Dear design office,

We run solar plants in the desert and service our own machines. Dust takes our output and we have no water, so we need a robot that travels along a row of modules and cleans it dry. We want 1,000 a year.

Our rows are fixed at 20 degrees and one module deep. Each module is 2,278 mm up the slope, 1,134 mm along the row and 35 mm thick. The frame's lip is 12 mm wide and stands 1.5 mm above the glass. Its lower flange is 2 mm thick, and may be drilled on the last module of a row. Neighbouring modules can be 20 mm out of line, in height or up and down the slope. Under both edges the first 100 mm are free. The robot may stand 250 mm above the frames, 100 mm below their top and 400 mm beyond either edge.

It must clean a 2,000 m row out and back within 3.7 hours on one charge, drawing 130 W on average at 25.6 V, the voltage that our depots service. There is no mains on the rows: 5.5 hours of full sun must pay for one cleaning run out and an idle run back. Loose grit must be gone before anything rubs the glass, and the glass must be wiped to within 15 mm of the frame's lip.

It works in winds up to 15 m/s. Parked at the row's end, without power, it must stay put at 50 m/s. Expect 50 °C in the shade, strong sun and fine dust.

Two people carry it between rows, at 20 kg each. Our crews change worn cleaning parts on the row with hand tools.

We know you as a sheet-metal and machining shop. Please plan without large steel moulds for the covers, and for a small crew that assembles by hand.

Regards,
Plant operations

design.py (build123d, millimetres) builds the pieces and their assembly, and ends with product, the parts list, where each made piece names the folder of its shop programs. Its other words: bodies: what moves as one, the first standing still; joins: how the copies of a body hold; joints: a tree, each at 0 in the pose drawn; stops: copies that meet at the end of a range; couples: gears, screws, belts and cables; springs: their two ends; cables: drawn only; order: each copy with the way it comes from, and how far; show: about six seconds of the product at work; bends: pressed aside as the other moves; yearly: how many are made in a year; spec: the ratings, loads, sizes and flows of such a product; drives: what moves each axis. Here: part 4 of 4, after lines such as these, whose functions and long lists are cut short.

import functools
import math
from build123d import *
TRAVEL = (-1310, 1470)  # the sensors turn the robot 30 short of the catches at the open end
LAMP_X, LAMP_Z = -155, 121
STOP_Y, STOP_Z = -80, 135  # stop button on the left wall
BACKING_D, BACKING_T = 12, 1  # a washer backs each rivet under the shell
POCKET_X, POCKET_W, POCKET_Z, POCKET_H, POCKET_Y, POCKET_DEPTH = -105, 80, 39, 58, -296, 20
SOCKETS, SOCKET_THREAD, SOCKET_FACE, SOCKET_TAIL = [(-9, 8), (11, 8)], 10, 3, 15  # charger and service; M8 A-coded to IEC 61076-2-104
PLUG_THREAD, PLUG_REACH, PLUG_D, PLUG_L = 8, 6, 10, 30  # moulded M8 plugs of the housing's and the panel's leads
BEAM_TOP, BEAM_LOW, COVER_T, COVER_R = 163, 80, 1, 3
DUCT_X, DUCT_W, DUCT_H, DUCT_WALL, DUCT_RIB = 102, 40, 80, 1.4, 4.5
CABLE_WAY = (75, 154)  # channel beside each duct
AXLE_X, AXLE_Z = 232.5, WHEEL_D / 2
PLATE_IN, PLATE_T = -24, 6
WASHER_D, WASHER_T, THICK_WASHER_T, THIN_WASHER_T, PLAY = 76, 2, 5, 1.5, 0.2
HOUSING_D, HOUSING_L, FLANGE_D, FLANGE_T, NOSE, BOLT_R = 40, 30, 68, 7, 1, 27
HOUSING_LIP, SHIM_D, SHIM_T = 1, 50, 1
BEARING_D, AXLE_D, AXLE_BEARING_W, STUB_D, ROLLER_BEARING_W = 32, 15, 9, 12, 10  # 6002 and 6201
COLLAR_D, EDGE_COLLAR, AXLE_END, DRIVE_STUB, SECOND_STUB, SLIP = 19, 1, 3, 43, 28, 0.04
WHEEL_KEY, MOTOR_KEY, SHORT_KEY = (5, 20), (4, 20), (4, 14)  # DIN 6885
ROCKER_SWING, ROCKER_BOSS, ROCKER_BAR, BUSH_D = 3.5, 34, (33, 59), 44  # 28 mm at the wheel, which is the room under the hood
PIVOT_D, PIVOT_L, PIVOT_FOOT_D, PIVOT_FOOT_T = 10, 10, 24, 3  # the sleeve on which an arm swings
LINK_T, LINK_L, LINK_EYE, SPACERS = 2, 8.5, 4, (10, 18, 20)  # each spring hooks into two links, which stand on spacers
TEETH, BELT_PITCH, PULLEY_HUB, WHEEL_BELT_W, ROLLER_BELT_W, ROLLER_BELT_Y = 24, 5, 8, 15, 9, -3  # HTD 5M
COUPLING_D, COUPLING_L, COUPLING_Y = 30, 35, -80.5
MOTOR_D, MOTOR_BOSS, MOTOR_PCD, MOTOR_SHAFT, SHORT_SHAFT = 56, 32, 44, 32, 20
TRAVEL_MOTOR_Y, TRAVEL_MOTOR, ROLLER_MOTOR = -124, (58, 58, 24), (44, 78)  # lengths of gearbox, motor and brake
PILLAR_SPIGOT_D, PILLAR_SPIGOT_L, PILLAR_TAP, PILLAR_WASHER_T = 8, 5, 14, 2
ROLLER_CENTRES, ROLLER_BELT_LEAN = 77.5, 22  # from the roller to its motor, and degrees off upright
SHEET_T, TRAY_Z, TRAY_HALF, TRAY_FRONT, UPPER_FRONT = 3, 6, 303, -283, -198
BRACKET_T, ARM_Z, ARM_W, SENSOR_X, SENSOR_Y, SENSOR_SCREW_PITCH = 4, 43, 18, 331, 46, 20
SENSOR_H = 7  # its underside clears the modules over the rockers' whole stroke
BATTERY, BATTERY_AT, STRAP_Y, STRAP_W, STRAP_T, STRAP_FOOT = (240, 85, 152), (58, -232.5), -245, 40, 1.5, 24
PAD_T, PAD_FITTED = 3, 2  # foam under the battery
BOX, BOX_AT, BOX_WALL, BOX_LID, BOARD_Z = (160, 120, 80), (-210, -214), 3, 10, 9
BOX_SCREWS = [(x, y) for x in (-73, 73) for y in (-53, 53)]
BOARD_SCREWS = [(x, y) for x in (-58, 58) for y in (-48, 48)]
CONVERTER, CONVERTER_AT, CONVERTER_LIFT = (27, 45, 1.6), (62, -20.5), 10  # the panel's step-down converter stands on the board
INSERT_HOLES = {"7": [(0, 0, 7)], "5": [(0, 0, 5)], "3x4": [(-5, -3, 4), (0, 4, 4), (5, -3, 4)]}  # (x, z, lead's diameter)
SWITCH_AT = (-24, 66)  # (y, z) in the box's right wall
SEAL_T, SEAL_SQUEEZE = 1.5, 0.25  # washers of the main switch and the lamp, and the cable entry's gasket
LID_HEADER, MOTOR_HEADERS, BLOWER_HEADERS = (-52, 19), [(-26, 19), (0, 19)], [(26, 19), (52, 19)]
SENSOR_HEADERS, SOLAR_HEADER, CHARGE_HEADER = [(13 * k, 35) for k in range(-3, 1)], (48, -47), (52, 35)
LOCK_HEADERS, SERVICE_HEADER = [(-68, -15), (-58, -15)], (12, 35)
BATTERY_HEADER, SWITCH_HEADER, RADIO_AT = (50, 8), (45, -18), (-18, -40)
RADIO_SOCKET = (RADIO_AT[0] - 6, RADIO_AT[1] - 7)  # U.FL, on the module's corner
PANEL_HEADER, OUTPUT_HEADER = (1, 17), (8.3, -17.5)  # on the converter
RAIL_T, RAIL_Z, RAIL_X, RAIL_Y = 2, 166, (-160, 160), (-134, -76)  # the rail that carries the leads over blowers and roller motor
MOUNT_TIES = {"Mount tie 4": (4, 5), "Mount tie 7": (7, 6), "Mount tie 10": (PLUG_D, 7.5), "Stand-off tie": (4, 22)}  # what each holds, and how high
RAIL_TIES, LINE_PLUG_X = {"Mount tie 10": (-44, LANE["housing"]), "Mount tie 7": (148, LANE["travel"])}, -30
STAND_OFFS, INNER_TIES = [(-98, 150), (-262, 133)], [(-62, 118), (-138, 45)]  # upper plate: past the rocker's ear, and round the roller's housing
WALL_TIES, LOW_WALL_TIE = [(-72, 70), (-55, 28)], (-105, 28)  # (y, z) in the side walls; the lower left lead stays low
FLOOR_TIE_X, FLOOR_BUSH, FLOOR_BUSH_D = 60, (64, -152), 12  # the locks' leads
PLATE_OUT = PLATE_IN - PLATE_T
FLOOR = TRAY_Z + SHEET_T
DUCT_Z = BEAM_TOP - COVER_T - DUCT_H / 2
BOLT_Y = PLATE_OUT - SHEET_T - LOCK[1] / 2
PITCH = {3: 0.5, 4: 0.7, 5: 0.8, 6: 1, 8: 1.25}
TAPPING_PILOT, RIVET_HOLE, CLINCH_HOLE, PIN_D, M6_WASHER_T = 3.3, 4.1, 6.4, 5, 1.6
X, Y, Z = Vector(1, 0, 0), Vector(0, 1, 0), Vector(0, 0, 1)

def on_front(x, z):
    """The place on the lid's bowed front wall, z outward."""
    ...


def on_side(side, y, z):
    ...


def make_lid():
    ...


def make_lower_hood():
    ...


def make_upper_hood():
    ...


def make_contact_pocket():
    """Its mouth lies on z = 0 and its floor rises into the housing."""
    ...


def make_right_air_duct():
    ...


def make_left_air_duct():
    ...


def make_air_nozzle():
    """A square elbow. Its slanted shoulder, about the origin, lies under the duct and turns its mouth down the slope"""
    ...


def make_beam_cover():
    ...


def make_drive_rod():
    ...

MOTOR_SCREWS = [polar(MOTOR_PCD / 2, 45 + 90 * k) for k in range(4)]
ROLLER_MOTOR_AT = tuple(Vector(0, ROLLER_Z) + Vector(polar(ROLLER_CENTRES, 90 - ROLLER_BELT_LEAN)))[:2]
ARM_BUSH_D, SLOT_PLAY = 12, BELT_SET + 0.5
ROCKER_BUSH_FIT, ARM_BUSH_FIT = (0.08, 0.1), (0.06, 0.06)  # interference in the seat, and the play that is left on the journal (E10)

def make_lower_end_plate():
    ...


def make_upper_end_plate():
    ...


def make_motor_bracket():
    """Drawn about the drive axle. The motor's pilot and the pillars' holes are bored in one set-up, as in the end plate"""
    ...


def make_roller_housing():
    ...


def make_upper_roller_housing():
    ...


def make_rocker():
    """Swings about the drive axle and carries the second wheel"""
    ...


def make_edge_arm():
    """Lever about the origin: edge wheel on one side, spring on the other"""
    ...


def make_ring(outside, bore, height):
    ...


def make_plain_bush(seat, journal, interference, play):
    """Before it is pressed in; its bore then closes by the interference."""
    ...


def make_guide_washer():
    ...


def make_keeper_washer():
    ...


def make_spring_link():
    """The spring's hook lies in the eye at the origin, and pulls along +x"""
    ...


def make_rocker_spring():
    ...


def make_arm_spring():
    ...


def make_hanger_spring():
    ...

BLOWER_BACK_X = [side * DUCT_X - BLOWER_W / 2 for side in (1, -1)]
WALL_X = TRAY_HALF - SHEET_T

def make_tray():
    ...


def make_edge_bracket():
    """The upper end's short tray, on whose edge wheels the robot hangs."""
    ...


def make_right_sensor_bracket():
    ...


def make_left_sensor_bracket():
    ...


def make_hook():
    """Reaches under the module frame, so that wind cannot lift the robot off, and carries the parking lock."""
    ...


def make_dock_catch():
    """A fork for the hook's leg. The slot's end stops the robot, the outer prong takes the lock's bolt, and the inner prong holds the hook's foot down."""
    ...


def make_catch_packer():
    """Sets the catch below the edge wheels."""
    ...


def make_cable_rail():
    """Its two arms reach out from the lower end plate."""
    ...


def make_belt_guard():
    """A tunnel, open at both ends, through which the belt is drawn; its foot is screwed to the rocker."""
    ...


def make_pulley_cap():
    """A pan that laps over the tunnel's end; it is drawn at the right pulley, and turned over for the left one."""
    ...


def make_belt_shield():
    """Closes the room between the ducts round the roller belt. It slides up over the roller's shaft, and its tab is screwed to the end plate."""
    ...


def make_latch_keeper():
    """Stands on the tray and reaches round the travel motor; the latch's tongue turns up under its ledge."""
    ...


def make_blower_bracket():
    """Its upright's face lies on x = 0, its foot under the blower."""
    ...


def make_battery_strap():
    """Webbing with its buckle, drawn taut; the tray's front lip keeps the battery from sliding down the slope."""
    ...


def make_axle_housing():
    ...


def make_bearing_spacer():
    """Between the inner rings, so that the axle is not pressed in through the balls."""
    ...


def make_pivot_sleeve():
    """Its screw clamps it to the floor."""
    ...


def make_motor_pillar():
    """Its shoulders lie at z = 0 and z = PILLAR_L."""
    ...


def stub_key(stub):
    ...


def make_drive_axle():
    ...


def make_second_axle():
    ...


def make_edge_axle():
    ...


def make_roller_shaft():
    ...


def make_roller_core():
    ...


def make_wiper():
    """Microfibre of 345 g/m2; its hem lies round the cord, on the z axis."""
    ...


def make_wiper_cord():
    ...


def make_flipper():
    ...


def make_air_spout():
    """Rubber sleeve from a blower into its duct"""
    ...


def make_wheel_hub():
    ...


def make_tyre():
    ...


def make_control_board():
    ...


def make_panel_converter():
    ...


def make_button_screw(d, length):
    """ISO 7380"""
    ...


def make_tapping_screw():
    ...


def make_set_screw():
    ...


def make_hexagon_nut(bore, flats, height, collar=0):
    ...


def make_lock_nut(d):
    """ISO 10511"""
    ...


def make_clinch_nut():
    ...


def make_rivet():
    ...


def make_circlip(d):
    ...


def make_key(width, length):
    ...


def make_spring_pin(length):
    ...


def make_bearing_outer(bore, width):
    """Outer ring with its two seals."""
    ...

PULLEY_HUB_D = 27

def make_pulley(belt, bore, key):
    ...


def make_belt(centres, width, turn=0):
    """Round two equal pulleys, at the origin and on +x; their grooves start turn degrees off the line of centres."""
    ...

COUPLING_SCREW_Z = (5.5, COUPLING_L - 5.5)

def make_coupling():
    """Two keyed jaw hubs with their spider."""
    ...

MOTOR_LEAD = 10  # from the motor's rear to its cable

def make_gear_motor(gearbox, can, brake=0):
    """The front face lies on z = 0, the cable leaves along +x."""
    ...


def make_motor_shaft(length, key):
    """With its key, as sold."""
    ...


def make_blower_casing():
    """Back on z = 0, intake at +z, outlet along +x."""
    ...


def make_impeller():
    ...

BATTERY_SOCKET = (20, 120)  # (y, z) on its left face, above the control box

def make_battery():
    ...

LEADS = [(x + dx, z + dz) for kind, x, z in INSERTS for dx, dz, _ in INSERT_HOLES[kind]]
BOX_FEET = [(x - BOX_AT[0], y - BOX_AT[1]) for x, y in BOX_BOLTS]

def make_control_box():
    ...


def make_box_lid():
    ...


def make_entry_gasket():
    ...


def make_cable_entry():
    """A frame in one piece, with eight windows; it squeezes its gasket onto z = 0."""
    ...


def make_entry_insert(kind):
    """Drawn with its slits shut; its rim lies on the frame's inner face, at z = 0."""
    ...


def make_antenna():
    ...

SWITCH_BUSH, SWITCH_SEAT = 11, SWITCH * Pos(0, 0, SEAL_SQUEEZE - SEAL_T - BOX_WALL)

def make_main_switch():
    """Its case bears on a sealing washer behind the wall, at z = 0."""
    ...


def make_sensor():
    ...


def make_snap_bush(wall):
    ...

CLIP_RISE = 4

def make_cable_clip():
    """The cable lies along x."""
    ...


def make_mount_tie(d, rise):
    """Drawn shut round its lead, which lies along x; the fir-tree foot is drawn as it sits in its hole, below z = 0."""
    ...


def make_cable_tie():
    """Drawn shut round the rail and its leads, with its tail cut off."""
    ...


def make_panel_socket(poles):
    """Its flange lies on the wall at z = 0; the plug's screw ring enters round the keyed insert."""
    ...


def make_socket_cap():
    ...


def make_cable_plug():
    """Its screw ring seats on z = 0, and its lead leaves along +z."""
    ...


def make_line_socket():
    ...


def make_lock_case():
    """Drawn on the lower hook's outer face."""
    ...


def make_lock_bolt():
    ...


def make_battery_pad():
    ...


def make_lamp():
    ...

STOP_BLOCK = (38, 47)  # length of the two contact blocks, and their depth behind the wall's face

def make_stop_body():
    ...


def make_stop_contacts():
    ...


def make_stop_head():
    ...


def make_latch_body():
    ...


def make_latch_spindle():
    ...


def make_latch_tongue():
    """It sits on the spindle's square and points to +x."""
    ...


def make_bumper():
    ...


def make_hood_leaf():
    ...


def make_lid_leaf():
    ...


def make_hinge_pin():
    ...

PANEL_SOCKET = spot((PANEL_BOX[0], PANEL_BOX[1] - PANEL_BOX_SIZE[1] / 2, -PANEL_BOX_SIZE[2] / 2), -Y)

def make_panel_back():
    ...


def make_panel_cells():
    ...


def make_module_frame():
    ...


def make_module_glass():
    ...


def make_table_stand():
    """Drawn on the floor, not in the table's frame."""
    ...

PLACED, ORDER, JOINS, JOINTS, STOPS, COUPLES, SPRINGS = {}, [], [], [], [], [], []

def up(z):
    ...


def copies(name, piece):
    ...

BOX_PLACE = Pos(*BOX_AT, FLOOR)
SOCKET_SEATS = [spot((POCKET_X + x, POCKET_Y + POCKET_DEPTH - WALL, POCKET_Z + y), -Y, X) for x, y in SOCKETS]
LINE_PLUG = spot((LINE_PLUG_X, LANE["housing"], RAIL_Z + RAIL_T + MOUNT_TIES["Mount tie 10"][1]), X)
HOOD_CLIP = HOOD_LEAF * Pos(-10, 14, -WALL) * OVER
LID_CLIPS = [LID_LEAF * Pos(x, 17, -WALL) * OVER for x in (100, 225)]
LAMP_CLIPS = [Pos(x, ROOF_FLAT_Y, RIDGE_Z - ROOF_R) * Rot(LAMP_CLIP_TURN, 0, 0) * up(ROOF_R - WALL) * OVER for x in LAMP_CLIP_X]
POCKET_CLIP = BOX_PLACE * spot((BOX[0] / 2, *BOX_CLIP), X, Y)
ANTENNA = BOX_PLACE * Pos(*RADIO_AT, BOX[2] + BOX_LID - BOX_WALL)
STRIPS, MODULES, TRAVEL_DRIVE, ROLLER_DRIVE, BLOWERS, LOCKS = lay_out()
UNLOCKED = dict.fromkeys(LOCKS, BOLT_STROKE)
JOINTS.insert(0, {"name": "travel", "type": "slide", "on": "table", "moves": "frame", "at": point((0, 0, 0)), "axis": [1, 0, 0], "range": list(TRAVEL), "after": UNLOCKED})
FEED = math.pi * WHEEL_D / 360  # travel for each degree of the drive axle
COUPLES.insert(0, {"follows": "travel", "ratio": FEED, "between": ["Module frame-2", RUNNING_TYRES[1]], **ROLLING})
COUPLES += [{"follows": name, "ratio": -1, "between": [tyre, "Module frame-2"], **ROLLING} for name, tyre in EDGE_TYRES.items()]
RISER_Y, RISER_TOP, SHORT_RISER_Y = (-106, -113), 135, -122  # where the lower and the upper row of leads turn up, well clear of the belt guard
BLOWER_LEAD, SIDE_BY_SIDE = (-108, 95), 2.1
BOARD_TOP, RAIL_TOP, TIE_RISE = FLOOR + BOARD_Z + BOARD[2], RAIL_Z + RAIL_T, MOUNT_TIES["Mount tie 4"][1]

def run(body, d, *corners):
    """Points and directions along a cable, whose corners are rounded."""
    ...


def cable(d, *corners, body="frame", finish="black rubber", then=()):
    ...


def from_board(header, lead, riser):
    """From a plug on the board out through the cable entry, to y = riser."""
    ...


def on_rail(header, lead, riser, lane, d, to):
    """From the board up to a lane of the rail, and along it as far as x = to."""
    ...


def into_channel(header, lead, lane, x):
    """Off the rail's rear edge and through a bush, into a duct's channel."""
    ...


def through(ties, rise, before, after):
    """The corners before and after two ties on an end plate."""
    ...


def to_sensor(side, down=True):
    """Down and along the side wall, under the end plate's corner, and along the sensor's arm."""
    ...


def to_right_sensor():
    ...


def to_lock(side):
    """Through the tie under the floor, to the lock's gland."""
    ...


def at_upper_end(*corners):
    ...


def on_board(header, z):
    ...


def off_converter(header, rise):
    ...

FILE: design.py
def lay_cables():
    (low, high), (way_x, way_z), short = RISER_Y, CABLE_WAY, SHORT_RISER_Y
    inner, outer, over_lip = way_x - SIDE_BY_SIDE, way_x + SIDE_BY_SIDE, BEAM_TOP - 4
    stop, lamp = on_side(-1, STOP_Y, STOP_Z), on_front(LAMP_X, LAMP_Z)
    terminals = [(stop * Pos(0, y, 8 - STOP_BLOCK[1])).position for y in (STOP_BLOCK[0] / 2, -STOP_BLOCK[0] / 2)]
    terminals.sort(key=lambda at: -at.Y)
    (x, _, z), lamp_end = terminals[0], (lamp * up(SEAL_T - SEAL_SQUEEZE - 22)).position
    travel_y, roller_y = TRAVEL_MOTOR_Y - sum(TRAVEL_MOTOR[:2]) + MOTOR_LEAD, PLATE_OUT - sum(ROLLER_MOTOR) + MOTOR_LEAD
    (roller_x, roller_z), boss = ROLLER_MOTOR_AT, MOTOR_D / 2 + 3
    socket_y, socket_z = BATTERY_AT[1] + BATTERY_SOCKET[0], FLOOR + PAD_FITTED + BATTERY_SOCKET[1]
    switch_z, battery_x, blower_x = FLOOR + SWITCH_AT[1], BOX_AT[0] + LEADS[10][0], BLOWER_BACK_X[0] - 14
    antenna, radio = (ANTENNA * up(-1)).position, (BOX_PLACE * Pos(RADIO_SOCKET)).position
    held, first, last, roof, aisle = ((clip * up(CLIP_RISE)).position for clip in (HOOD_CLIP, *LID_CLIPS, LAMP_CLIPS[0], POCKET_CLIP))
    line, panel = LINE_PLUG.position, (up(BEAM_TOP) * PANEL_SOCKET * up(PLUG_L)).position
    tied = Vector(*RAIL_TIES["Mount tie 7"], RAIL_TOP + MOUNT_TIES["Mount tie 7"][1])
    (high_x, high_z), (low_x, low_z), inside = *INNER_TIES, PLATE_IN + TIE_RISE
    fork, under_duct = Vector(POCKET_X, -232, 52), DUCT_Z - DUCT_H / 2 - 5  # the pocket's lead parts for its two sockets
    panel_lead, link = off_converter(PANEL_HEADER, 22), off_converter(OUTPUT_HEADER, 20)
    cables = [
        cable(4, *from_board(SENSOR_HEADERS[0], 0, short), (TIE_RISE - WALL_X, short, LOW_WALL_TIE[1]), *to_sensor(-1, down=False)),
        cable(4, *into_channel(SENSOR_HEADERS[1], 1, "upper_left", -outer),
              *at_upper_end((-outer, PLATE_IN, way_z), *through(STAND_OFFS, MOUNT_TIES["Stand-off tie"][1], 21, 14), *to_sensor(-1))),
        cable(4, *into_channel(LOCK_HEADERS[0], 2, "upper_lock", -inner),
              *at_upper_end((-inner, 110, way_z), (-inner, 80, over_lip), (high_x, 40, over_lip), (high_x, inside, over_lip), (high_x, inside, high_z - 16), (high_x, -5, under_duct),
                            (low_x, -5, under_duct), (low_x, inside, low_z + 10), (low_x, inside, -2), (low_x + 28, BOLT_Y, TRAY_Z - TIE_RISE), *to_lock(-1)[1:])),
        cable(5, *on_rail(LID_HEADER, 3, low, "housing", 5, line.X - 80), line - X * 50, line - X * PLUG_L),
        cable(5, line + X * PLUG_L, (held.X + 32, line.Y, line.Z), held + X * 32, held - X * 6,
              then=run("lid", 5, first + X * 6, (x, last.Y, last.Z), (x, last.Y + 10, z), terminals[0])),
        cable(4, terminals[1], (x, -130, z), (x, roof.Y, roof.Z), (LAMP_X, roof.Y, roof.Z), (LAMP_X, -240, lamp_end.Z), lamp_end, body="lid"),
        cable(4, *panel_lead, *into_channel((0, panel_lead[0].Y - BOX_AT[1]), 4, "panel", inner)[1:], (inner, 70, way_z), (inner, 100, over_lip),
              (panel.X, panel.Y - 45, over_lip), panel - Y * 20, panel),
        cable(3, *link, *on_board(SOLAR_HEADER, link[1].Z)),
        cable(4, *into_channel(SENSOR_HEADERS[2], 5, "upper_right", outer), *at_upper_end((outer, -48, way_z), (120, -46, way_z + 3), *to_right_sensor())),
        cable(4, *on_rail(SENSOR_HEADERS[3], 6, low, "right", 4, 124), (124, RAIL_Y[1] + 8, RAIL_TOP + 2), *to_right_sensor()),
        cable(5, *from_board(CHARGE_HEADER, 7, -118), (aisle.X, -118, aisle.Z), aisle - Y * 16, fork),
        cable(7, *on_rail(MOTOR_HEADERS[0], 8, high, "travel", 7, tied.X - 50), tied - X * 15, tied + X * 28, (AXLE_X, travel_y, 160), (AXLE_X, travel_y, AXLE_Z + boss)),
        cable(7, *on_rail(MOTOR_HEADERS[1], 9, high, "roller", 7, -90), (-55, roller_y, RAIL_TOP + 3.5), (-28, roller_y, roller_z), (roller_x - boss, roller_y, roller_z)),
        # The battery's lead lies in a free loop over the box, with room for a hand at its plug.
        cable(7, *from_board(BATTERY_HEADER, 10, high), (battery_x, high, socket_z), (battery_x, socket_y, socket_z), (BATTERY_AT[0] - BATTERY[0] / 2 - 8, socket_y, socket_z)),
        cable(4, *on_rail(BLOWER_HEADERS[0], 11, short, "blower", 4, blower_x), (blower_x, FLOOR_BUSH[1], RAIL_TOP + 2), (blower_x, FLOOR_BUSH[1], 125),
              (blower_x, *BLOWER_LEAD), (BLOWER_BACK_X[0], *BLOWER_LEAD)),
        cable(4, *on_rail(LOCK_HEADERS[1], 12, short, "lock", 4, FLOOR_BUSH[0]), (*FLOOR_BUSH, RAIL_TOP + 2), (*FLOOR_BUSH, -14), *to_lock(1)),
        cable(4, *from_board(BLOWER_HEADERS[1], 13, short), (BLOWER_BACK_X[1] - 25, *BLOWER_LEAD), (BLOWER_BACK_X[1], *BLOWER_LEAD)),
        cable(1.1, (radio.X, radio.Y, BOARD_TOP + 2), (radio.X, radio.Y, 35), (antenna.X - 45, antenna.Y, 55), (antenna.X, antenna.Y, 80), antenna),
    ]
    for k, seat in enumerate(SOCKET_SEATS):
        cables.append(cable(3, fork, (seat * up(-SOCKET_TAIL - 12)).position, (seat * up(-SOCKET_TAIL)).position))
        header = (SWITCH_HEADER[0], SWITCH_HEADER[1] + 2.5 - 5 * k)
        cables.append(cable(2.5, (BOX_AT[0] + SWITCH_SEAT.position.X - 18, BOX_AT[1] + header[1], switch_z), *on_board(header, switch_z), finish="red plastic"))
    return cables


CABLES = lay_cables()

if __name__ == "__main__":
    assembly = Compound(children=[
        *copies("Lid", make_lid()),  # Lid
        *copies("Lower hood", make_lower_hood()),  # Lower hood
        *copies("Upper hood", make_upper_hood()),  # Upper hood
        *copies("Contact pocket", make_contact_pocket()),  # Contact pocket
        *copies("Right air duct", make_right_air_duct()),  # Right air duct
        *copies("Left air duct", make_left_air_duct()),  # Left air duct
        *copies("Air nozzle", make_air_nozzle()),  # Air nozzle
        *copies("Beam cover", make_beam_cover()),  # Beam cover
        *copies("Drive rod", make_drive_rod()),  # Drive rod
        *copies("Lower end plate", make_lower_end_plate()),  # Lower end plate
        *copies("Upper end plate", make_upper_end_plate()),  # Upper end plate
        *copies("Rocker", make_rocker()),  # Rocker
        *copies("Edge arm", make_edge_arm()),  # Edge arm
        *copies("Guide washer", make_guide_washer()),  # Guide washer
        *copies("Keeper washer", make_keeper_washer()),  # Keeper washer
        *copies("Rocker spring", make_rocker_spring()),  # Rocker spring
        *copies("Arm spring", make_arm_spring()),  # Arm spring
        *copies("Hanger spring", make_hanger_spring()),  # Hanger spring
        *copies("Spring link", make_spring_link()),  # Spring link
        *copies("Tray", make_tray()),  # Tray
        *copies("Edge bracket", make_edge_bracket()),  # Edge bracket
        *copies("Right sensor bracket", make_right_sensor_bracket()),  # Right sensor bracket
        *copies("Left sensor bracket", make_left_sensor_bracket()),  # Left sensor bracket
        *copies("Hook", make_hook()),  # Hook
        *copies("Motor bracket", make_motor_bracket()),  # Motor bracket
        *copies("Belt guard", make_belt_guard()),  # Belt guard
        *copies("Pulley cap", make_pulley_cap()),  # Pulley cap
        *copies("Belt shield", make_belt_shield()),  # Belt shield
        *copies("Latch keeper", make_latch_keeper()),  # Latch keeper
        *copies("Blower bracket", make_blower_bracket()),  # Blower bracket
        *copies("Battery strap", make_battery_strap()),  # Battery strap
        *copies("Cable rail", make_cable_rail()),  # Cable rail
        *copies("Dock catch", make_dock_catch()),  # Dock catch
        *copies("Catch packer", make_catch_packer()),  # Catch packer
        *copies("Axle housing", make_axle_housing()),  # Axle housing
        *copies("Roller housing", make_roller_housing()),  # Roller housing
        *copies("Upper roller housing", make_upper_roller_housing()),  # Upper roller housing
        *copies("Bearing spacer", make_bearing_spacer()),  # Bearing spacer
        *copies("Pivot sleeve", make_pivot_sleeve()),  # Pivot sleeve
        *copies("Motor pillar", make_motor_pillar()),  # Motor pillar
        *copies("Drive axle", make_drive_axle()),  # Drive axle
        *copies("Second axle", make_second_axle()),  # Second axle
        *copies("Edge axle", make_edge_axle()),  # Edge axle
        *copies("Roller shaft", make_roller_shaft()),  # Roller shaft
        *copies("Roller core", make_roller_core()),  # Roller core
        *copies("Wiper", make_wiper()),  # Wiper
        *copies("Flipper", make_flipper()),  # Flipper
        *copies("Air spout", make_air_spout()),  # Air spout
        *copies("Wheel hub", make_wheel_hub()),  # Wheel hub
        *copies("Control board", make_control_board()),  # Control board
        *copies("Panel converter", make_panel_converter()),  # Panel converter
        *copies("Running tyre", make_tyre()),  # Running tyre
        *copies("Edge tyre", make_tyre()),  # Edge tyre
        *copies("Travel motor", make_gear_motor(*TRAVEL_MOTOR)),  # Travel motor
        *copies("Travel motor shaft", make_motor_shaft(SHORT_SHAFT, SHORT_KEY)),  # Travel motor shaft
        *copies("Roller motor", make_gear_motor(*ROLLER_MOTOR)),  # Roller motor
        *copies("Roller motor shaft", make_motor_shaft(MOTOR_SHAFT, MOTOR_KEY)),  # Roller motor shaft
        *copies("Blower casing", make_blower_casing()),  # Blower casing
        *copies("Blower impeller", make_impeller()),  # Blower impeller
        *copies("Parking lock", make_lock_case()),  # Parking lock
        *copies("Parking lock bolt", make_lock_bolt()),  # Parking lock bolt
        *copies("Battery", make_battery()),  # Battery
        *copies("Charging panel back", make_panel_back()),  # Charging panel back
        *copies("Charging panel cells", make_panel_cells()),  # Charging panel cells
        *copies("Control box", make_control_box()),  # Control box
        *copies("Control box lid", make_box_lid()),  # Control box lid
        *copies("Cable entry", make_cable_entry()),  # Cable entry
        *copies("Entry insert 7", make_entry_insert("7")),  # Entry insert 7
        *copies("Entry insert 5", make_entry_insert("5")),  # Entry insert 5
        *copies("Entry insert 3x4", make_entry_insert("3x4")),  # Entry insert 3x4
        *copies("Entry gasket", make_entry_gasket()),  # Entry gasket
        *copies("Antenna", make_antenna()),  # Antenna
        *copies("Main switch", make_main_switch()),  # Main switch
        *copies("Sealing washer", make_ring(16, 12, SEAL_T)),  # Sealing washer
        *copies("Wide sealing washer", make_ring(22, 12, SEAL_T)),  # Wide sealing washer
        *copies("Row-end sensor", make_sensor()),  # Row-end sensor
        *copies("Lamp", make_lamp()),  # Lamp
        *copies("Stop button", make_stop_body()),  # Stop button
        *copies("Stop button head", make_stop_head()),  # Stop button head
        *copies("Latch body", make_latch_body()),  # Latch body
        *copies("Latch spindle", make_latch_spindle()),  # Latch spindle
        *copies("Latch tongue", make_latch_tongue()),  # Latch tongue
        *copies("Stop button contacts", make_stop_contacts()),  # Stop button contacts
        *copies("Bumper", make_bumper()),  # Bumper
        *copies("Hinge hood leaf", make_hood_leaf()),  # Hinge hood leaf
        *copies("Hinge lid leaf", make_lid_leaf()),  # Hinge lid leaf
        *copies("Hinge pin", make_hinge_pin()),  # Hinge pin
        *copies("Wiper cord", make_wiper_cord()),  # Wiper cord
        *copies("Wheel pulley", make_pulley(WHEEL_BELT_W, STUB_D, MOTOR_KEY[0])),  # Wheel pulley
        *copies("Roller pulley", make_pulley(ROLLER_BELT_W, AXLE_D, WHEEL_KEY[0])),  # Roller pulley
        *copies("Motor pulley", make_pulley(ROLLER_BELT_W, STUB_D, MOTOR_KEY[0])),  # Motor pulley
        *copies("Wheel belt", make_belt(2 * AXLE_X, WHEEL_BELT_W)),  # Wheel belt
        *copies("Roller belt", make_belt(ROLLER_CENTRES, ROLLER_BELT_W, -ROLLER_BELT_LEAN)),  # Roller belt
        *copies("Coupling", make_coupling()),  # Coupling
        *copies("Bearing 6002 inner ring", make_ring(20.4, AXLE_D, AXLE_BEARING_W)),  # Bearing 6002 inner ring
        *copies("Bearing 6002 outer ring", make_bearing_outer(21, AXLE_BEARING_W)),  # Bearing 6002 outer ring
        *copies("Bearing 6201 inner ring", make_ring(18.4, STUB_D, ROLLER_BEARING_W)),  # Bearing 6201 inner ring
        *copies("Bearing 6201 outer ring", make_bearing_outer(19, ROLLER_BEARING_W)),  # Bearing 6201 outer ring
        *copies("Bush 40", make_plain_bush(BUSH_D, HOUSING_D, *ROCKER_BUSH_FIT)),  # Bush 40
        *copies("Bush 10", make_plain_bush(ARM_BUSH_D, PIVOT_D, *ARM_BUSH_FIT)),  # Bush 10

        *copies("Pivot washer", make_ring(20, 10.5, WASHER_T)),  # Pivot washer
        *copies("Thin pivot washer", make_ring(20, 10.5, THIN_WASHER_T)),  # Thin pivot washer
        *copies("Spacer 10", make_ring(10, 5.3, SPACERS[0])),  # Spacer 10
        *copies("Spacer 18", make_ring(10, 5.3, SPACERS[1])),  # Spacer 18
        *copies("Spacer 20", make_ring(10, 5.3, SPACERS[2])),  # Spacer 20
        *copies("Snap bush", make_snap_bush(PLATE_T)),  # Snap bush
        *copies("Standoff", make_hexagon_nut(3, 5.5, CONVERTER_LIFT)),  # Standoff
        *copies("Cable clip", make_cable_clip()),  # Cable clip
        *copies("Battery pad", make_battery_pad()),  # Battery pad
        *copies("Mount tie 4", make_mount_tie(*MOUNT_TIES["Mount tie 4"])),  # Mount tie 4
        *copies("Mount tie 7", make_mount_tie(*MOUNT_TIES["Mount tie 7"])),  # Mount tie 7
        *copies("Mount tie 10", make_mount_tie(*MOUNT_TIES["Mount tie 10"])),  # Mount tie 10
        *copies("Stand-off tie", make_mount_tie(*MOUNT_TIES["Stand-off tie"])),  # Stand-off tie
        *copies("Cable tie", make_cable_tie()),  # Cable tie
        *copies("Floor bush", make_snap_bush(SHEET_T)),  # Floor bush
        *copies("Line socket", make_line_socket()),  # Line socket
        *copies("Line plug", make_cable_plug()),  # Line plug
        *copies("Panel plug", make_cable_plug()),  # Panel plug
        *copies("Shim pack", make_ring(SHIM_D, HOUSING_D + 0.1, SHIM_T)),  # Shim pack
        *copies("Circlip 15", make_circlip(AXLE_D)),  # Circlip 15
        *copies("Circlip 40", make_circlip(HOUSING_D)),  # Circlip 40
        *copies("Key 5x20", make_key(*WHEEL_KEY)),  # Key 5x20
        *copies("Key 4x25", make_key(*stub_key(SECOND_STUB))),  # Key 4x25
        *copies("Key 4x40", make_key(*stub_key(DRIVE_STUB))),  # Key 4x40
        *copies("Spring pin 5x20", make_spring_pin(20)),  # Spring pin 5x20
        *copies("Spring pin 5x50", make_spring_pin(50)),  # Spring pin 5x50
        *copies("Rivet", make_rivet()),  # Rivet
        *copies("Backing washer", make_ring(BACKING_D, 4.3, BACKING_T)),  # Backing washer
        *copies("Screw M3x6", make_button_screw(3, 6)),  # Screw M3x6
        *copies("Screw M3x8", make_button_screw(3, 8)),  # Screw M3x8
        *copies("Screw M4x6", make_button_screw(4, 6)),  # Screw M4x6
        *copies("Screw M4x10", make_button_screw(4, 10)),  # Screw M4x10
        *copies("Screw M4x12", make_button_screw(4, 12)),  # Screw M4x12
        *copies("Screw M4x16", make_button_screw(4, 16)),  # Screw M4x16
        *copies("Screw M5x8", make_button_screw(5, 8)),  # Screw M5x8
        *copies("Screw M5x10", make_button_screw(5, 10)),  # Screw M5x10
        *copies("Screw M5x12", make_button_screw(5, 12)),  # Screw M5x12
        *copies("Screw M5x16", make_button_screw(5, 16)),  # Screw M5x16
        *copies("Screw M5x20", make_button_screw(5, 20)),  # Screw M5x20
        *copies("Screw M5x25", make_button_screw(5, 25)),  # Screw M5x25
        *copies("Screw M5x30", make_button_screw(5, 30)),  # Screw M5x30
        *copies("Screw M5x35", make_button_screw(5, 35)),  # Screw M5x35
        *copies("Screw M6x20", make_button_screw(6, 20)),  # Screw M6x20
        *copies("Screw M6x25", make_button_screw(6, 25)),  # Screw M6x25
        *copies("Screw M6x30", make_button_screw(6, 30)),  # Screw M6x30
        *copies("Screw M8x25", make_button_screw(8, 25)),  # Screw M8x25
        *copies("Lock nut M4", make_lock_nut(4)),  # Lock nut M4
        *copies("Lock nut M5", make_lock_nut(5)),  # Lock nut M5
        *copies("Lock nut M6", make_lock_nut(6)),  # Lock nut M6
        *copies("Washer M5", make_ring(10, 5.3, 1)),  # Washer M5
        *copies("Large washer M5", make_ring(15, 5.3, 1)),  # Large washer M5
        *copies("Thick washer M5", make_ring(15, 5.3, PILLAR_WASHER_T)),  # Thick washer M5
        *copies("Large washer M6", make_ring(18, 6.4, M6_WASHER_T)),  # Large washer M6
        *copies("Tapping screw", make_tapping_screw()),  # Tapping screw
        *copies("Set screw M5x5", make_set_screw()),  # Set screw M5x5
        *copies("Clinch nut M5", make_clinch_nut()),  # Clinch nut M5
        *copies("Charging socket", make_panel_socket((30, 150, 270))),  # Charging socket
        *copies("Service socket", make_panel_socket((45, 135, 225, 315))),  # Service socket
        *copies("Socket nut", make_hexagon_nut(SOCKET_THREAD, 12, 2.5)),  # Socket nut
        *copies("Socket cap", make_socket_cap()),  # Socket cap
        *copies("Panel nut M10", make_hexagon_nut(10, 14, 3)),  # Panel nut M10
        *copies("Panel nut M12", make_hexagon_nut(12, 16, 4)),  # Panel nut M12
        *copies("Panel nut M22", make_hexagon_nut(22, 27, 4)),  # Panel nut M22
        *copies("Table stand", make_table_stand()),  # Table stand
        *copies("Module frame", make_module_frame()),  # Module frame
        *copies("Module glass", make_module_glass()),  # Module glass
    ])


def made(folder, material, finish, **words):
    return {"folder": folder, "material": material, "finish": finish, **words}


def bought(name, material, finish, grams, *threads, **words):
    return {"bought": name, "material": material, "finish": finish, "grams": grams, **({"threads": list(threads)} if threads else {}), **words}


def thread(male, d, start, end, pitch=None):
    start, end = ([0, 0, at] if isinstance(at, (int, float)) else list(at) for at in (start, end))
    return {"male": male, "d": d, "pitch": pitch or PITCH[d], "from": start, "to": end}


def standard(name, finish="stainless steel"):
    return {"bought": name, "finish": finish}


WHITE, SHEET, PLATE, EXTRUDED = "#f1f1ee", "aluminium 5052-H32", "aluminium 6061-T6", "aluminium 6063-T6"
TABLE_NAME = "solar table, three modules 2278 x 1134 x 35 on a stand"
HINGE_NAME = "torque hinge 96 x 42, 0.4 N m, with stop, stainless pin"  # five give 2 N m; the lid's weight asks 1.8 at most
BLOWER_NAME = "radial blower 120 x 34 with potted brushless motor, 24 V 48 W, 6500 rpm, 19 l/s at 700 Pa, IP68"
TRAVEL_MOTOR_NAME = "brushless planetary gear motor 56 mm, 24 V 60 W, 72:1, 42 rpm, 10 N m, spring-applied brake 0.4 N m, keyed shaft, 3.3 V Hall sensors, lip seal, IP65"
ROLLER_MOTOR_NAME = "brushless planetary gear motor 56 mm, 24 V 100 W, 7:1, 430 rpm, 2 N m, keyed shaft, 3.3 V Hall sensors, lip seal, IP65"
PANEL_NAME = "laminated solar panel 2000 x 220, 36 V 80 W, junction box with M8 socket"
BOX_NAME = "polycarbonate enclosure 160 x 120 x 90, IP66, with gasket and brass inserts"
STOP_NAME = "latching mushroom stop button 22 mm, IP65, 2 NC"
LATCH_NAME = "quarter-turn latch M10, hexagon key, tongue 37"
LOCK_NAME = "solenoid bolt 10 mm, stroke 10, 24 V 12 W, locked by its spring without power, side load 1500 N, IP65"
SOCKET_THREADS = [thread(True, SOCKET_THREAD, 3 - SOCKET_TAIL, 0, 0.75), thread(False, PLUG_THREAD, SOCKET_FACE - PLUG_REACH - 1, SOCKET_FACE, 1)]
PLUG_THREADS = [thread(True, PLUG_THREAD, 0, -PLUG_REACH, 1)]
PARKED = math.floor(TRAVEL[1] / FEED)
MOTOR_THREADS = [thread(False, 5, (x, y, 0), (x, y, -10)) for x, y in MOTOR_SCREWS]


def pulley_thread(bore):
    return thread(False, 5, (bore / 2, 0, PULLEY_HUB / 2), (PULLEY_HUB_D / 2, 0, PULLEY_HUB / 2))


product = {
    "name": "Water-free solar panel cleaning robot",
    "yearly": 1000,
    "pieces": {
        "Lid": made("lid", "ASA", f"{WHITE} plastic"),
        "Lower hood": made("lower_hood", "ASA", f"{WHITE} plastic"),
        "Upper hood": made("upper_hood", "ASA", f"{WHITE} plastic"),
        "Contact pocket": made("contact_pocket", "ASA", f"{WHITE} plastic"),
        "Right air duct": made("right_air_duct", EXTRUDED, "aluminium"),
        "Left air duct": made("left_air_duct", EXTRUDED, "aluminium"),
        "Air nozzle": made("air_nozzle", "rubber EPDM", "black rubber"),
        "Beam cover": made("beam_cover", SHEET, f"{WHITE} paint"),
        "Drive rod": made("drive_rod", EXTRUDED, "aluminium"),
        "Lower end plate": made("lower_end_plate", PLATE, f"{WHITE} paint"),
        "Upper end plate": made("upper_end_plate", PLATE, f"{WHITE} paint"),
        "Rocker": made("rocker", PLATE, "aluminium"),
        "Edge arm": made("edge_arm", PLATE, "aluminium"),
        "Guide washer": made("guide_washer", "acetal (POM)", "white plastic"),
        "Keeper washer": made("keeper_washer", "acetal (POM)", "white plastic"),
        "Rocker spring": made("rocker_spring", "spring steel", "zinc steel"),
        "Arm spring": made("arm_spring", "spring steel", "zinc steel"),
        "Hanger spring": made("hanger_spring", "spring steel", "zinc steel"),
        "Spring link": made("spring_link", "stainless steel 304", "stainless steel"),
        "Tray": made("tray", SHEET, f"{WHITE} paint"),
        "Edge bracket": made("edge_bracket", SHEET, f"{WHITE} paint"),
        "Right sensor bracket": made("right_sensor_bracket", "structural steel S355", f"{WHITE} paint"),
        "Left sensor bracket": made("left_sensor_bracket", "structural steel S355", f"{WHITE} paint"),
        "Hook": made("hook", "stainless steel 304", "stainless steel"),
        "Motor bracket": made("motor_bracket", PLATE, "aluminium"),
        "Belt guard": made("belt_guard", SHEET, "aluminium"),
        "Belt shield": made("belt_shield", SHEET, "aluminium"),
        "Latch keeper": made("latch_keeper", "stainless steel 304", "stainless steel"),
        "Blower bracket": made("blower_bracket", SHEET, "aluminium"),
        "Axle housing": made("axle_housing", PLATE, "aluminium"),
        "Roller housing": made("roller_housing", PLATE, "aluminium"),
        "Upper roller housing": made("upper_roller_housing", PLATE, "aluminium"),
        "Bearing spacer": made("bearing_spacer", "stainless steel 303", "stainless steel"),
        "Pivot sleeve": made("pivot_sleeve", "stainless steel 303", "stainless steel"),
        "Motor pillar": made("motor_pillar", PLATE, "aluminium"),
        "Drive axle": made("drive_axle", "stainless steel 303", "stainless steel"),
        "Second axle": made("second_axle", "stainless steel 303", "stainless steel"),
        "Edge axle": made("edge_axle", "stainless steel 303", "stainless steel"),
        "Roller shaft": made("roller_shaft", "aluminium 7075-T6", "aluminium"),
        "Roller core": made("roller_core", EXTRUDED, "aluminium"),
        "Wiper": made("wiper", "fabric", "#161a2c fabric"),
        "Flipper": made("flipper", "rubber EPDM", "black rubber"),
        "Air spout": made("air_spout", "rubber EPDM", "black rubber"),
        "Wheel hub": made("wheel_hub", "PA6-GF30", "#1d2340 plastic"),
        "Running tyre": made("tyre", "TPU", "#1d2650 rubber"),
        "Edge tyre": made("tyre", "TPU", "#e8701a rubber"),
        "Control board": made("control_board", "FR4", "green"),
        "Panel converter": made("panel_converter", "FR4", "green"),
        "Pulley cap": made("pulley_cap", SHEET, "aluminium"),
        "Cable rail": made("cable_rail", SHEET, f"{WHITE} paint"),
        "Dock catch": made("dock_catch", PLATE, "aluminium"),
        "Catch packer": made("catch_packer", PLATE, "aluminium"),

        "Travel motor": bought(TRAVEL_MOTOR_NAME, "steel", "black paint", 1550, *MOTOR_THREADS),
        "Travel motor shaft": bought(TRAVEL_MOTOR_NAME, "stainless steel", "stainless steel", 30),
        "Roller motor": bought(ROLLER_MOTOR_NAME, "steel", "black paint", 1200, *MOTOR_THREADS),
        "Roller motor shaft": bought(ROLLER_MOTOR_NAME, "stainless steel", "stainless steel", 40),
        "Blower casing": bought(BLOWER_NAME, "pbt, glass-filled", "black plastic", 190),
        "Blower impeller": bought(BLOWER_NAME, "pbt, glass-filled", "dark grey plastic", 80),
        "Parking lock": bought(LOCK_NAME, "steel", "zinc steel", 170),
        "Parking lock bolt": bought(LOCK_NAME, "stainless steel", "stainless steel", 21),
        "Battery": bought("lithium iron phosphate battery 25.6 V 24 Ah in a sealed case, IP67, with protection board and thermistor", "ABS", "#24457a plastic", 5000),
        "Battery strap": bought("polyester webbing strap 40 x 1.5, 600 long, with flat nylon ladder buckle and an M5 eyelet at each end", "fabric", "black fabric", 47),
        "Charging panel back": bought(PANEL_NAME, "glass-fibre laminate", f"{WHITE} plastic", 920,
                                      thread(False, PLUG_THREAD, PANEL_SOCKET.position, (PANEL_SOCKET * up(-PLUG_REACH - 1)).position, 1)),
        "Charging panel cells": bought(PANEL_NAME, "silicon", "#2c3038 plastic", 430),
        "Control box": bought(BOX_NAME, "PC", "light grey plastic", 230, *[thread(False, 3, (x, y, BOARD_Z), (x, y, BOARD_Z - 6)) for x, y in BOARD_SCREWS],
                              *[thread(False, 4, (x, y, 0), (x, y, 7.6)) for x, y in BOX_FEET], *[thread(False, 4, (x, y, BOX[2]), (x, y, BOX[2] - 12)) for x, y in BOX_SCREWS]),
        "Control box lid": bought(BOX_NAME, "PC", "clear", 85),
        "Cable entry": bought("cable entry frame 120 x 58 in one piece, for leads with plugs, cut-out 86 x 46, eight windows, IP66", "pa6", "black plastic", 55),
        **{f"Entry insert {kind}": bought(f"slit grommet for the entry frame, 20 x 20, for {kind} mm leads, with strain relief", "rubber", "grey rubber", 7) for kind in INSERT_HOLES},
        "Entry gasket": bought("flat gasket for the entry frame, 120 x 58 x 1.5, EPDM", "rubber EPDM", "black rubber", 7),
        "Antenna": bought("self-adhesive dipole antenna 2.4 GHz, 47 x 12, with U.FL lead", "FR4", "black plastic", 1.5),
        "Main switch": bought("toggle switch M12, on-off, SPST, 20 A 30 V DC, IP67", "thermoset plastic", "black plastic", 26, thread(True, 12, 0, SWITCH_BUSH, 1)),
        "Sealing washer": bought("flat sealing washer 12 x 16 x 1.5, EPDM", "rubber EPDM", "black rubber", 0.2),
        "Wide sealing washer": bought("flat sealing washer 12 x 22 x 1.5, EPDM", "rubber EPDM", "black rubber", 0.5),
        "Row-end sensor": bought("diffuse photoelectric sensor 32 x 12 x 7, 10 to 30 V, PNP, IP67", "pbt", "black plastic", 8,
                                 *[thread(False, 3, (0, y, 0), (0, y, 2 - SENSOR_H)) for y in (SENSOR_SCREW_PITCH / 2, -SENSOR_SCREW_PITCH / 2)]),
        "Lamp": bought("signal lamp M12 x 1 for panels, green LED, 24 V 0.3 W, IP67", "PC", "#35b45a plastic", 8, thread(True, 12, 0, -22, 1)),
        "Stop button": bought(STOP_NAME, "pa6", "black plastic", 14, thread(True, 22, 0, -13, 1.5)),
        "Stop button contacts": bought(STOP_NAME, "pa6", "grey plastic", 26),
        "Stop button head": bought(STOP_NAME, "pa6", "red plastic", 14),
        "Latch body": bought(LATCH_NAME, "stainless steel", "stainless steel", 5, thread(True, 10, 0, -10, 1)),
        "Latch spindle": bought(LATCH_NAME, "stainless steel", "stainless steel", 5),
        "Latch tongue": bought(LATCH_NAME, "stainless steel", "stainless steel", 9),
        "Bumper": bought("rubber buffer 12 x 6, M4 female", "rubber", "black rubber", 1, thread(False, 4, 0, 4.5)),
        "Hinge hood leaf": bought(HINGE_NAME, "pa6", f"{WHITE} plastic", 8),
        "Hinge lid leaf": bought(HINGE_NAME, "pa6", f"{WHITE} plastic", 8),
        "Hinge pin": bought(HINGE_NAME, "stainless steel", "black paint", 5),
        "Wiper cord": bought("braided polyester cord 4 mm", "fabric", "black fabric", 19),
        "Wheel pulley": bought("timing pulley HTD 5M, 24 teeth, 15 mm belt, bore 12 with keyway", "aluminium 6061", "aluminium", 62, pulley_thread(STUB_D)),
        "Roller pulley": bought("timing pulley HTD 5M, 24 teeth, 9 mm belt, bore 15 with keyway", "aluminium 6061", "aluminium", 42, pulley_thread(AXLE_D)),
        "Motor pulley": bought("timing pulley HTD 5M, 24 teeth, 9 mm belt, bore 12 with keyway", "aluminium 6061", "aluminium", 46, pulley_thread(STUB_D)),
        "Wheel belt": bought("timing belt round-tooth 5 mm, 15 wide, endless, 1050 long, 210 teeth", "rubber", "black rubber", 54, flexible=True),
        "Roller belt": bought("timing belt round-tooth 5 mm, 9 wide, endless, 275 long, 55 teeth", "rubber", "black rubber", 8, flexible=True),
        "Coupling": bought("jaw coupling 30 x 35, stainless hubs, bores 12 with keyways, 12.5 N m, 25 N m peak", "stainless steel", "stainless steel", 140,
                           *[thread(False, 5, (STUB_D / 2, 0, z), (COUPLING_D / 2, 0, z)) for z in COUPLING_SCREW_Z]),
        **{f"Bearing {size} {ring} ring": standard(f"BEARING {size}", "bright steel") for size in (6002, 6201) for ring in ("inner", "outer")},
        "Bush 40": bought("polymer plain bush 40 x 44 x 6, bore E10 when fitted", "acetal (POM)", "dark grey plastic", 2.3),
        "Bush 10": bought("polymer plain bush 10 x 12 x 6, bore E10 when fitted", "acetal (POM)", "dark grey plastic", 0.3),
        "Pivot washer": bought("ptfe washer M10, 10.5 x 20 x 2", "ptfe", "white plastic", 1),
        "Thin pivot washer": bought("ptfe washer M10, 10.5 x 20 x 1.5", "ptfe", "white plastic", 0.7),
        **{f"Spacer {length}": bought(f"aluminium round spacer M5 x {length}, plain, outside 10", "aluminium 6061", "aluminium", 0.15 * length) for length in SPACERS},
        "Snap bush": bought("snap-in cable bush 10 for a 12 mm hole, nylon", "pa6", "black plastic", 0.3),
        "Standoff": bought("hexagon standoff M3 x 10, 5.5 across flats, tapped through, brass", "brass", "nickel", 1.7, thread(False, 3, 0, CONVERTER_LIFT)),
        "Cable clip": bought("self-adhesive cable clip for 5 mm, nylon", "pa6", "white plastic", 0.3),
        "Battery pad": bought("self-adhesive EPDM foam pad, 3 thick", "foam", "black rubber", 6),
        **{piece: bought(f"cable tie with fir-tree foot for a 6.5 mm hole{', on a 20 mm stand-off' * (rise > 20)}, nylon", "pa6", "black plastic", 1.5 if rise > 20 else 1)
           for piece, (_, rise) in MOUNT_TIES.items()},
        "Cable tie": bought("cable tie 3.6 x 200, nylon, 180 N", "pa66", "black plastic", 0.9, flexible=True),
        "Floor bush": bought("snap-in cable bush 10 for a 12 mm hole in a 3 mm panel, nylon", "pa6", "black plastic", 0.2),
        "Line socket": bought("moulded cable socket M8 A, 6 pins, 30 V, 1.5 A, IP67", "pa66", "black plastic", 5, thread(False, PLUG_THREAD, 0, -PLUG_REACH - 1, 1)),
        "Line plug": bought("moulded cable plug M8 A, 6 pins, 30 V, 1.5 A, IP67", "pa66", "black plastic", 5, *PLUG_THREADS),
        "Panel plug": bought("moulded cable plug M8 A, 3 pins, 60 V, 3 A, IP67", "pa66", "black plastic", 5, *PLUG_THREADS),
        "Shim pack": bought("shim rings DIN 988 40 x 50, stainless, 0.1 to 1 thick, packed to 1 nominal", "stainless steel 304", "stainless steel", 5.5),
        "Circlip 15": bought("shaft circlip DIN 471 15 x 1, groove 14.3 x 1.1, stainless", "stainless spring steel", "stainless steel", 0.7),
        "Circlip 40": bought("shaft circlip DIN 471 40 x 1.75, groove 37.5 x 1.85, stainless", "stainless spring steel", "stainless steel", 6),
        "Key 5x20": bought("parallel key DIN6885 A 5 x 5 x 20, stainless A4", "stainless steel 316", "stainless steel", 3.7),
        "Key 4x25": bought("parallel key DIN6885 A 4 x 4 x 25, stainless A4", "stainless steel 316", "stainless steel", 3),
        "Key 4x40": bought("parallel key DIN6885 A 4 x 4 x 40, stainless A4", "stainless steel 316", "stainless steel", 4.9),
        "Spring pin 5x20": bought("slotted spring pin ISO 8752 5 x 20, heavy duty, stainless A2", "stainless spring steel", "stainless steel", 1.8),
        "Spring pin 5x50": bought("slotted spring pin ISO 8752 5 x 50, heavy duty, stainless A2", "stainless spring steel", "stainless steel", 4.6),
        "Rivet": bought("blind rivet 4 x 10, dome, aluminium, grip 5 to 6.5", "aluminium AlMg3.5", "aluminium", 0.8, set=True),
        "Backing washer": bought("large washer ISO7093 M4, 12 x 1, stainless A2", "stainless steel 304", "stainless steel", 0.8),
        # Set screws, and screws that end in a tapped hole or a clinch nut, go in with medium threadlocker.
        **{f"Screw M{size}": standard(f"ISO7380 M{size}") for size in "3x6 3x8 4x6 4x10 4x12 4x16 5x8 5x10 5x12 5x16 5x20 5x25 5x30 5x35 6x20 6x25 6x30 8x25".split()},
        **{f"Lock nut M{d}": standard(f"ISO10511 M{d}") for d in (4, 5, 6)},
        "Washer M5": standard("ISO7089 M5"),
        "Large washer M5": bought("large washer ISO7093 M5, 15 x 1, stainless A2", "stainless steel 304", "stainless steel", 1.2),
        "Thick washer M5": bought("thick washer DIN 7349 M5, 15 x 2, stainless A2", "stainless steel 304", "stainless steel", 2.4),
        "Large washer M6": bought("large washer ISO7093 M6, 18 x 1.6, stainless A2", "stainless steel 304", "stainless steel", 2.8),
        "Tapping screw": standard("TAPPING 4.2x13"),
        "Set screw M5x5": standard("ISO4026 M5x5"),
        "Clinch nut M5": standard("CLINCH M5", "zinc steel"),
        "Charging socket": bought("circular connector M8 A, 3 pins, panel, front mount, 60 V, 3 A", "brass, nickel plated", "nickel", 6, *SOCKET_THREADS),
        "Service socket": bought("circular connector M8 A, 4 pins, panel, front mount, 30 V, 3 A", "brass, nickel plated", "nickel", 6, *SOCKET_THREADS),
        "Socket nut": bought("thin panel nut M10x0.75, hexagon 12, 2.5 thick, brass", "brass", "nickel", 1, thread(False, SOCKET_THREAD, 0, 2.5, 0.75)),
        "Socket cap": bought("screw cap for M8 sockets, IP67", "pa66", "dark grey plastic", 0.5, thread(True, PLUG_THREAD, 0, -4, 1)),
        **{f"Panel nut M{d}": bought(f"thin panel nut M{d}x{pitch}, hexagon {flats}, {height} thick, brass", "brass", "nickel", grams, thread(False, d, 0, height, pitch))
           for d, pitch, flats, height, grams in ((10, 1, 14, 3, 2), (12, 1, 16, 4, 3), (22, 1.5, 27, 4, 8))},

        "Table stand": bought(TABLE_NAME, "aluminium", "aluminium", 22000, prop=True),
        "Module frame": bought(TABLE_NAME, "aluminium", "aluminium", 3000),
        "Module glass": bought(TABLE_NAME, "glass", "#0d1018 plastic", 24000, prop=True),
    },
    "bodies": {body: [f"{piece}-{k + 1}" for piece, places in PLACED.items() for k, (on, _) in enumerate(places) if on == body]
               for body in ["table"] + [joint["moves"] for joint in JOINTS]},
    "joins": JOINS,
    "joints": JOINTS,
    "stops": STOPS,
    "couples": COUPLES,
    "springs": SPRINGS,
    "bends": [[strip, module] for strip in STRIPS for module in MODULES],
    "drives": [{"joint": "drive axle", "by": TRAVEL_DRIVE, "rated": 10, "peak": 20, "speed": 252, "brake": True},
               {"joint": "roller", "by": ROLLER_DRIVE, "rated": 2, "peak": 4, "speed": 2580},
               *[{"joint": name, "by": parts, "rated": 0.05, "peak": 0.1, "speed": 39000} for name, parts in BLOWERS.items()],
               *[{"joint": name, "by": parts, "rated": 5, "peak": 10, "speed": 100} for name, parts in LOCKS.items()]],
    # Rails
    #   battery   25.6 V, 24 Ah, through the main switch and a 15 A fuse; 2 x 1.5 mm2, XT60
    #   drives    25.6 V behind the 16 A relay and a soft-start transistor; 10 A at full load; the controller keeps their sum under 15 A
    #   logic     3.3 V, 1 A, from a converter ahead of the relay, so that the radio stays up after a stop
    #   charging  the panel on the beam (80 W), which a step-down converter on a board of its own holds at its best point, or a charger screwed into the left socket (29.2 V, 2 A),
    #             each through a diode to a series switch that starts by itself and cuts off at 28.4 V; it feeds the battery ahead of the main switch,
    #             through a diode and a 5 A fuse
    # Loads and inputs
    #   stop button     one contact opens the relay, the other the transistor; a latch keeps both off until a new start; 6 cores with the lamp's,
    #                   0.2 A resettable fuse, M8 plug on the rail, clipped each side of the hinge
    #   lamp            12 mA, low-side switch; 2 cores on from the stop button
    #   travel motor    3 A, 6 A peak; three BTN8982TA half bridges and three Hall inputs; Mini-Fit, 10 cores with the brake's
    #   roller motor    4.9 A, 9.8 A peak; bridges and Hall inputs as for travel; 8 cores
    #   blowers         2 A each, only the leading one runs; a BUK9M53 low-side switch, a diode and a 3 A fuse each; 2 cores, VH
    #   row-end sensors 15 mA each, PNP, divided down to four inputs, one 0.2 A resettable fuse; 3 cores, XH; the upper two run in the ducts' channels
    #   charging panel and battery, 2 cores each; charging and service socket, 5 cores; main switch, converter's link and antenna, inside the box
    "cables": CABLES,
    "order": ORDER,
    "show": [{"move": {"drive axle": -250, "roller": 1000, "left blower": -3000}, "seconds": 1, "steady": True},
             {"move": {"drive axle": PARKED - 125, "roller": -4300, "right blower": -16000}, "seconds": 5.3, "steady": True},
             {"move": UNLOCKED, "seconds": 0.1},
             {"move": {"drive axle": PARKED}, "seconds": 0.8},
             {"move": dict.fromkeys(LOCKS, 0), "seconds": 0.2}],
    "spec": {"grams": 36250 + 9750, "volts": 25.6, "watts": 130, "run_hours": 3.7},
}
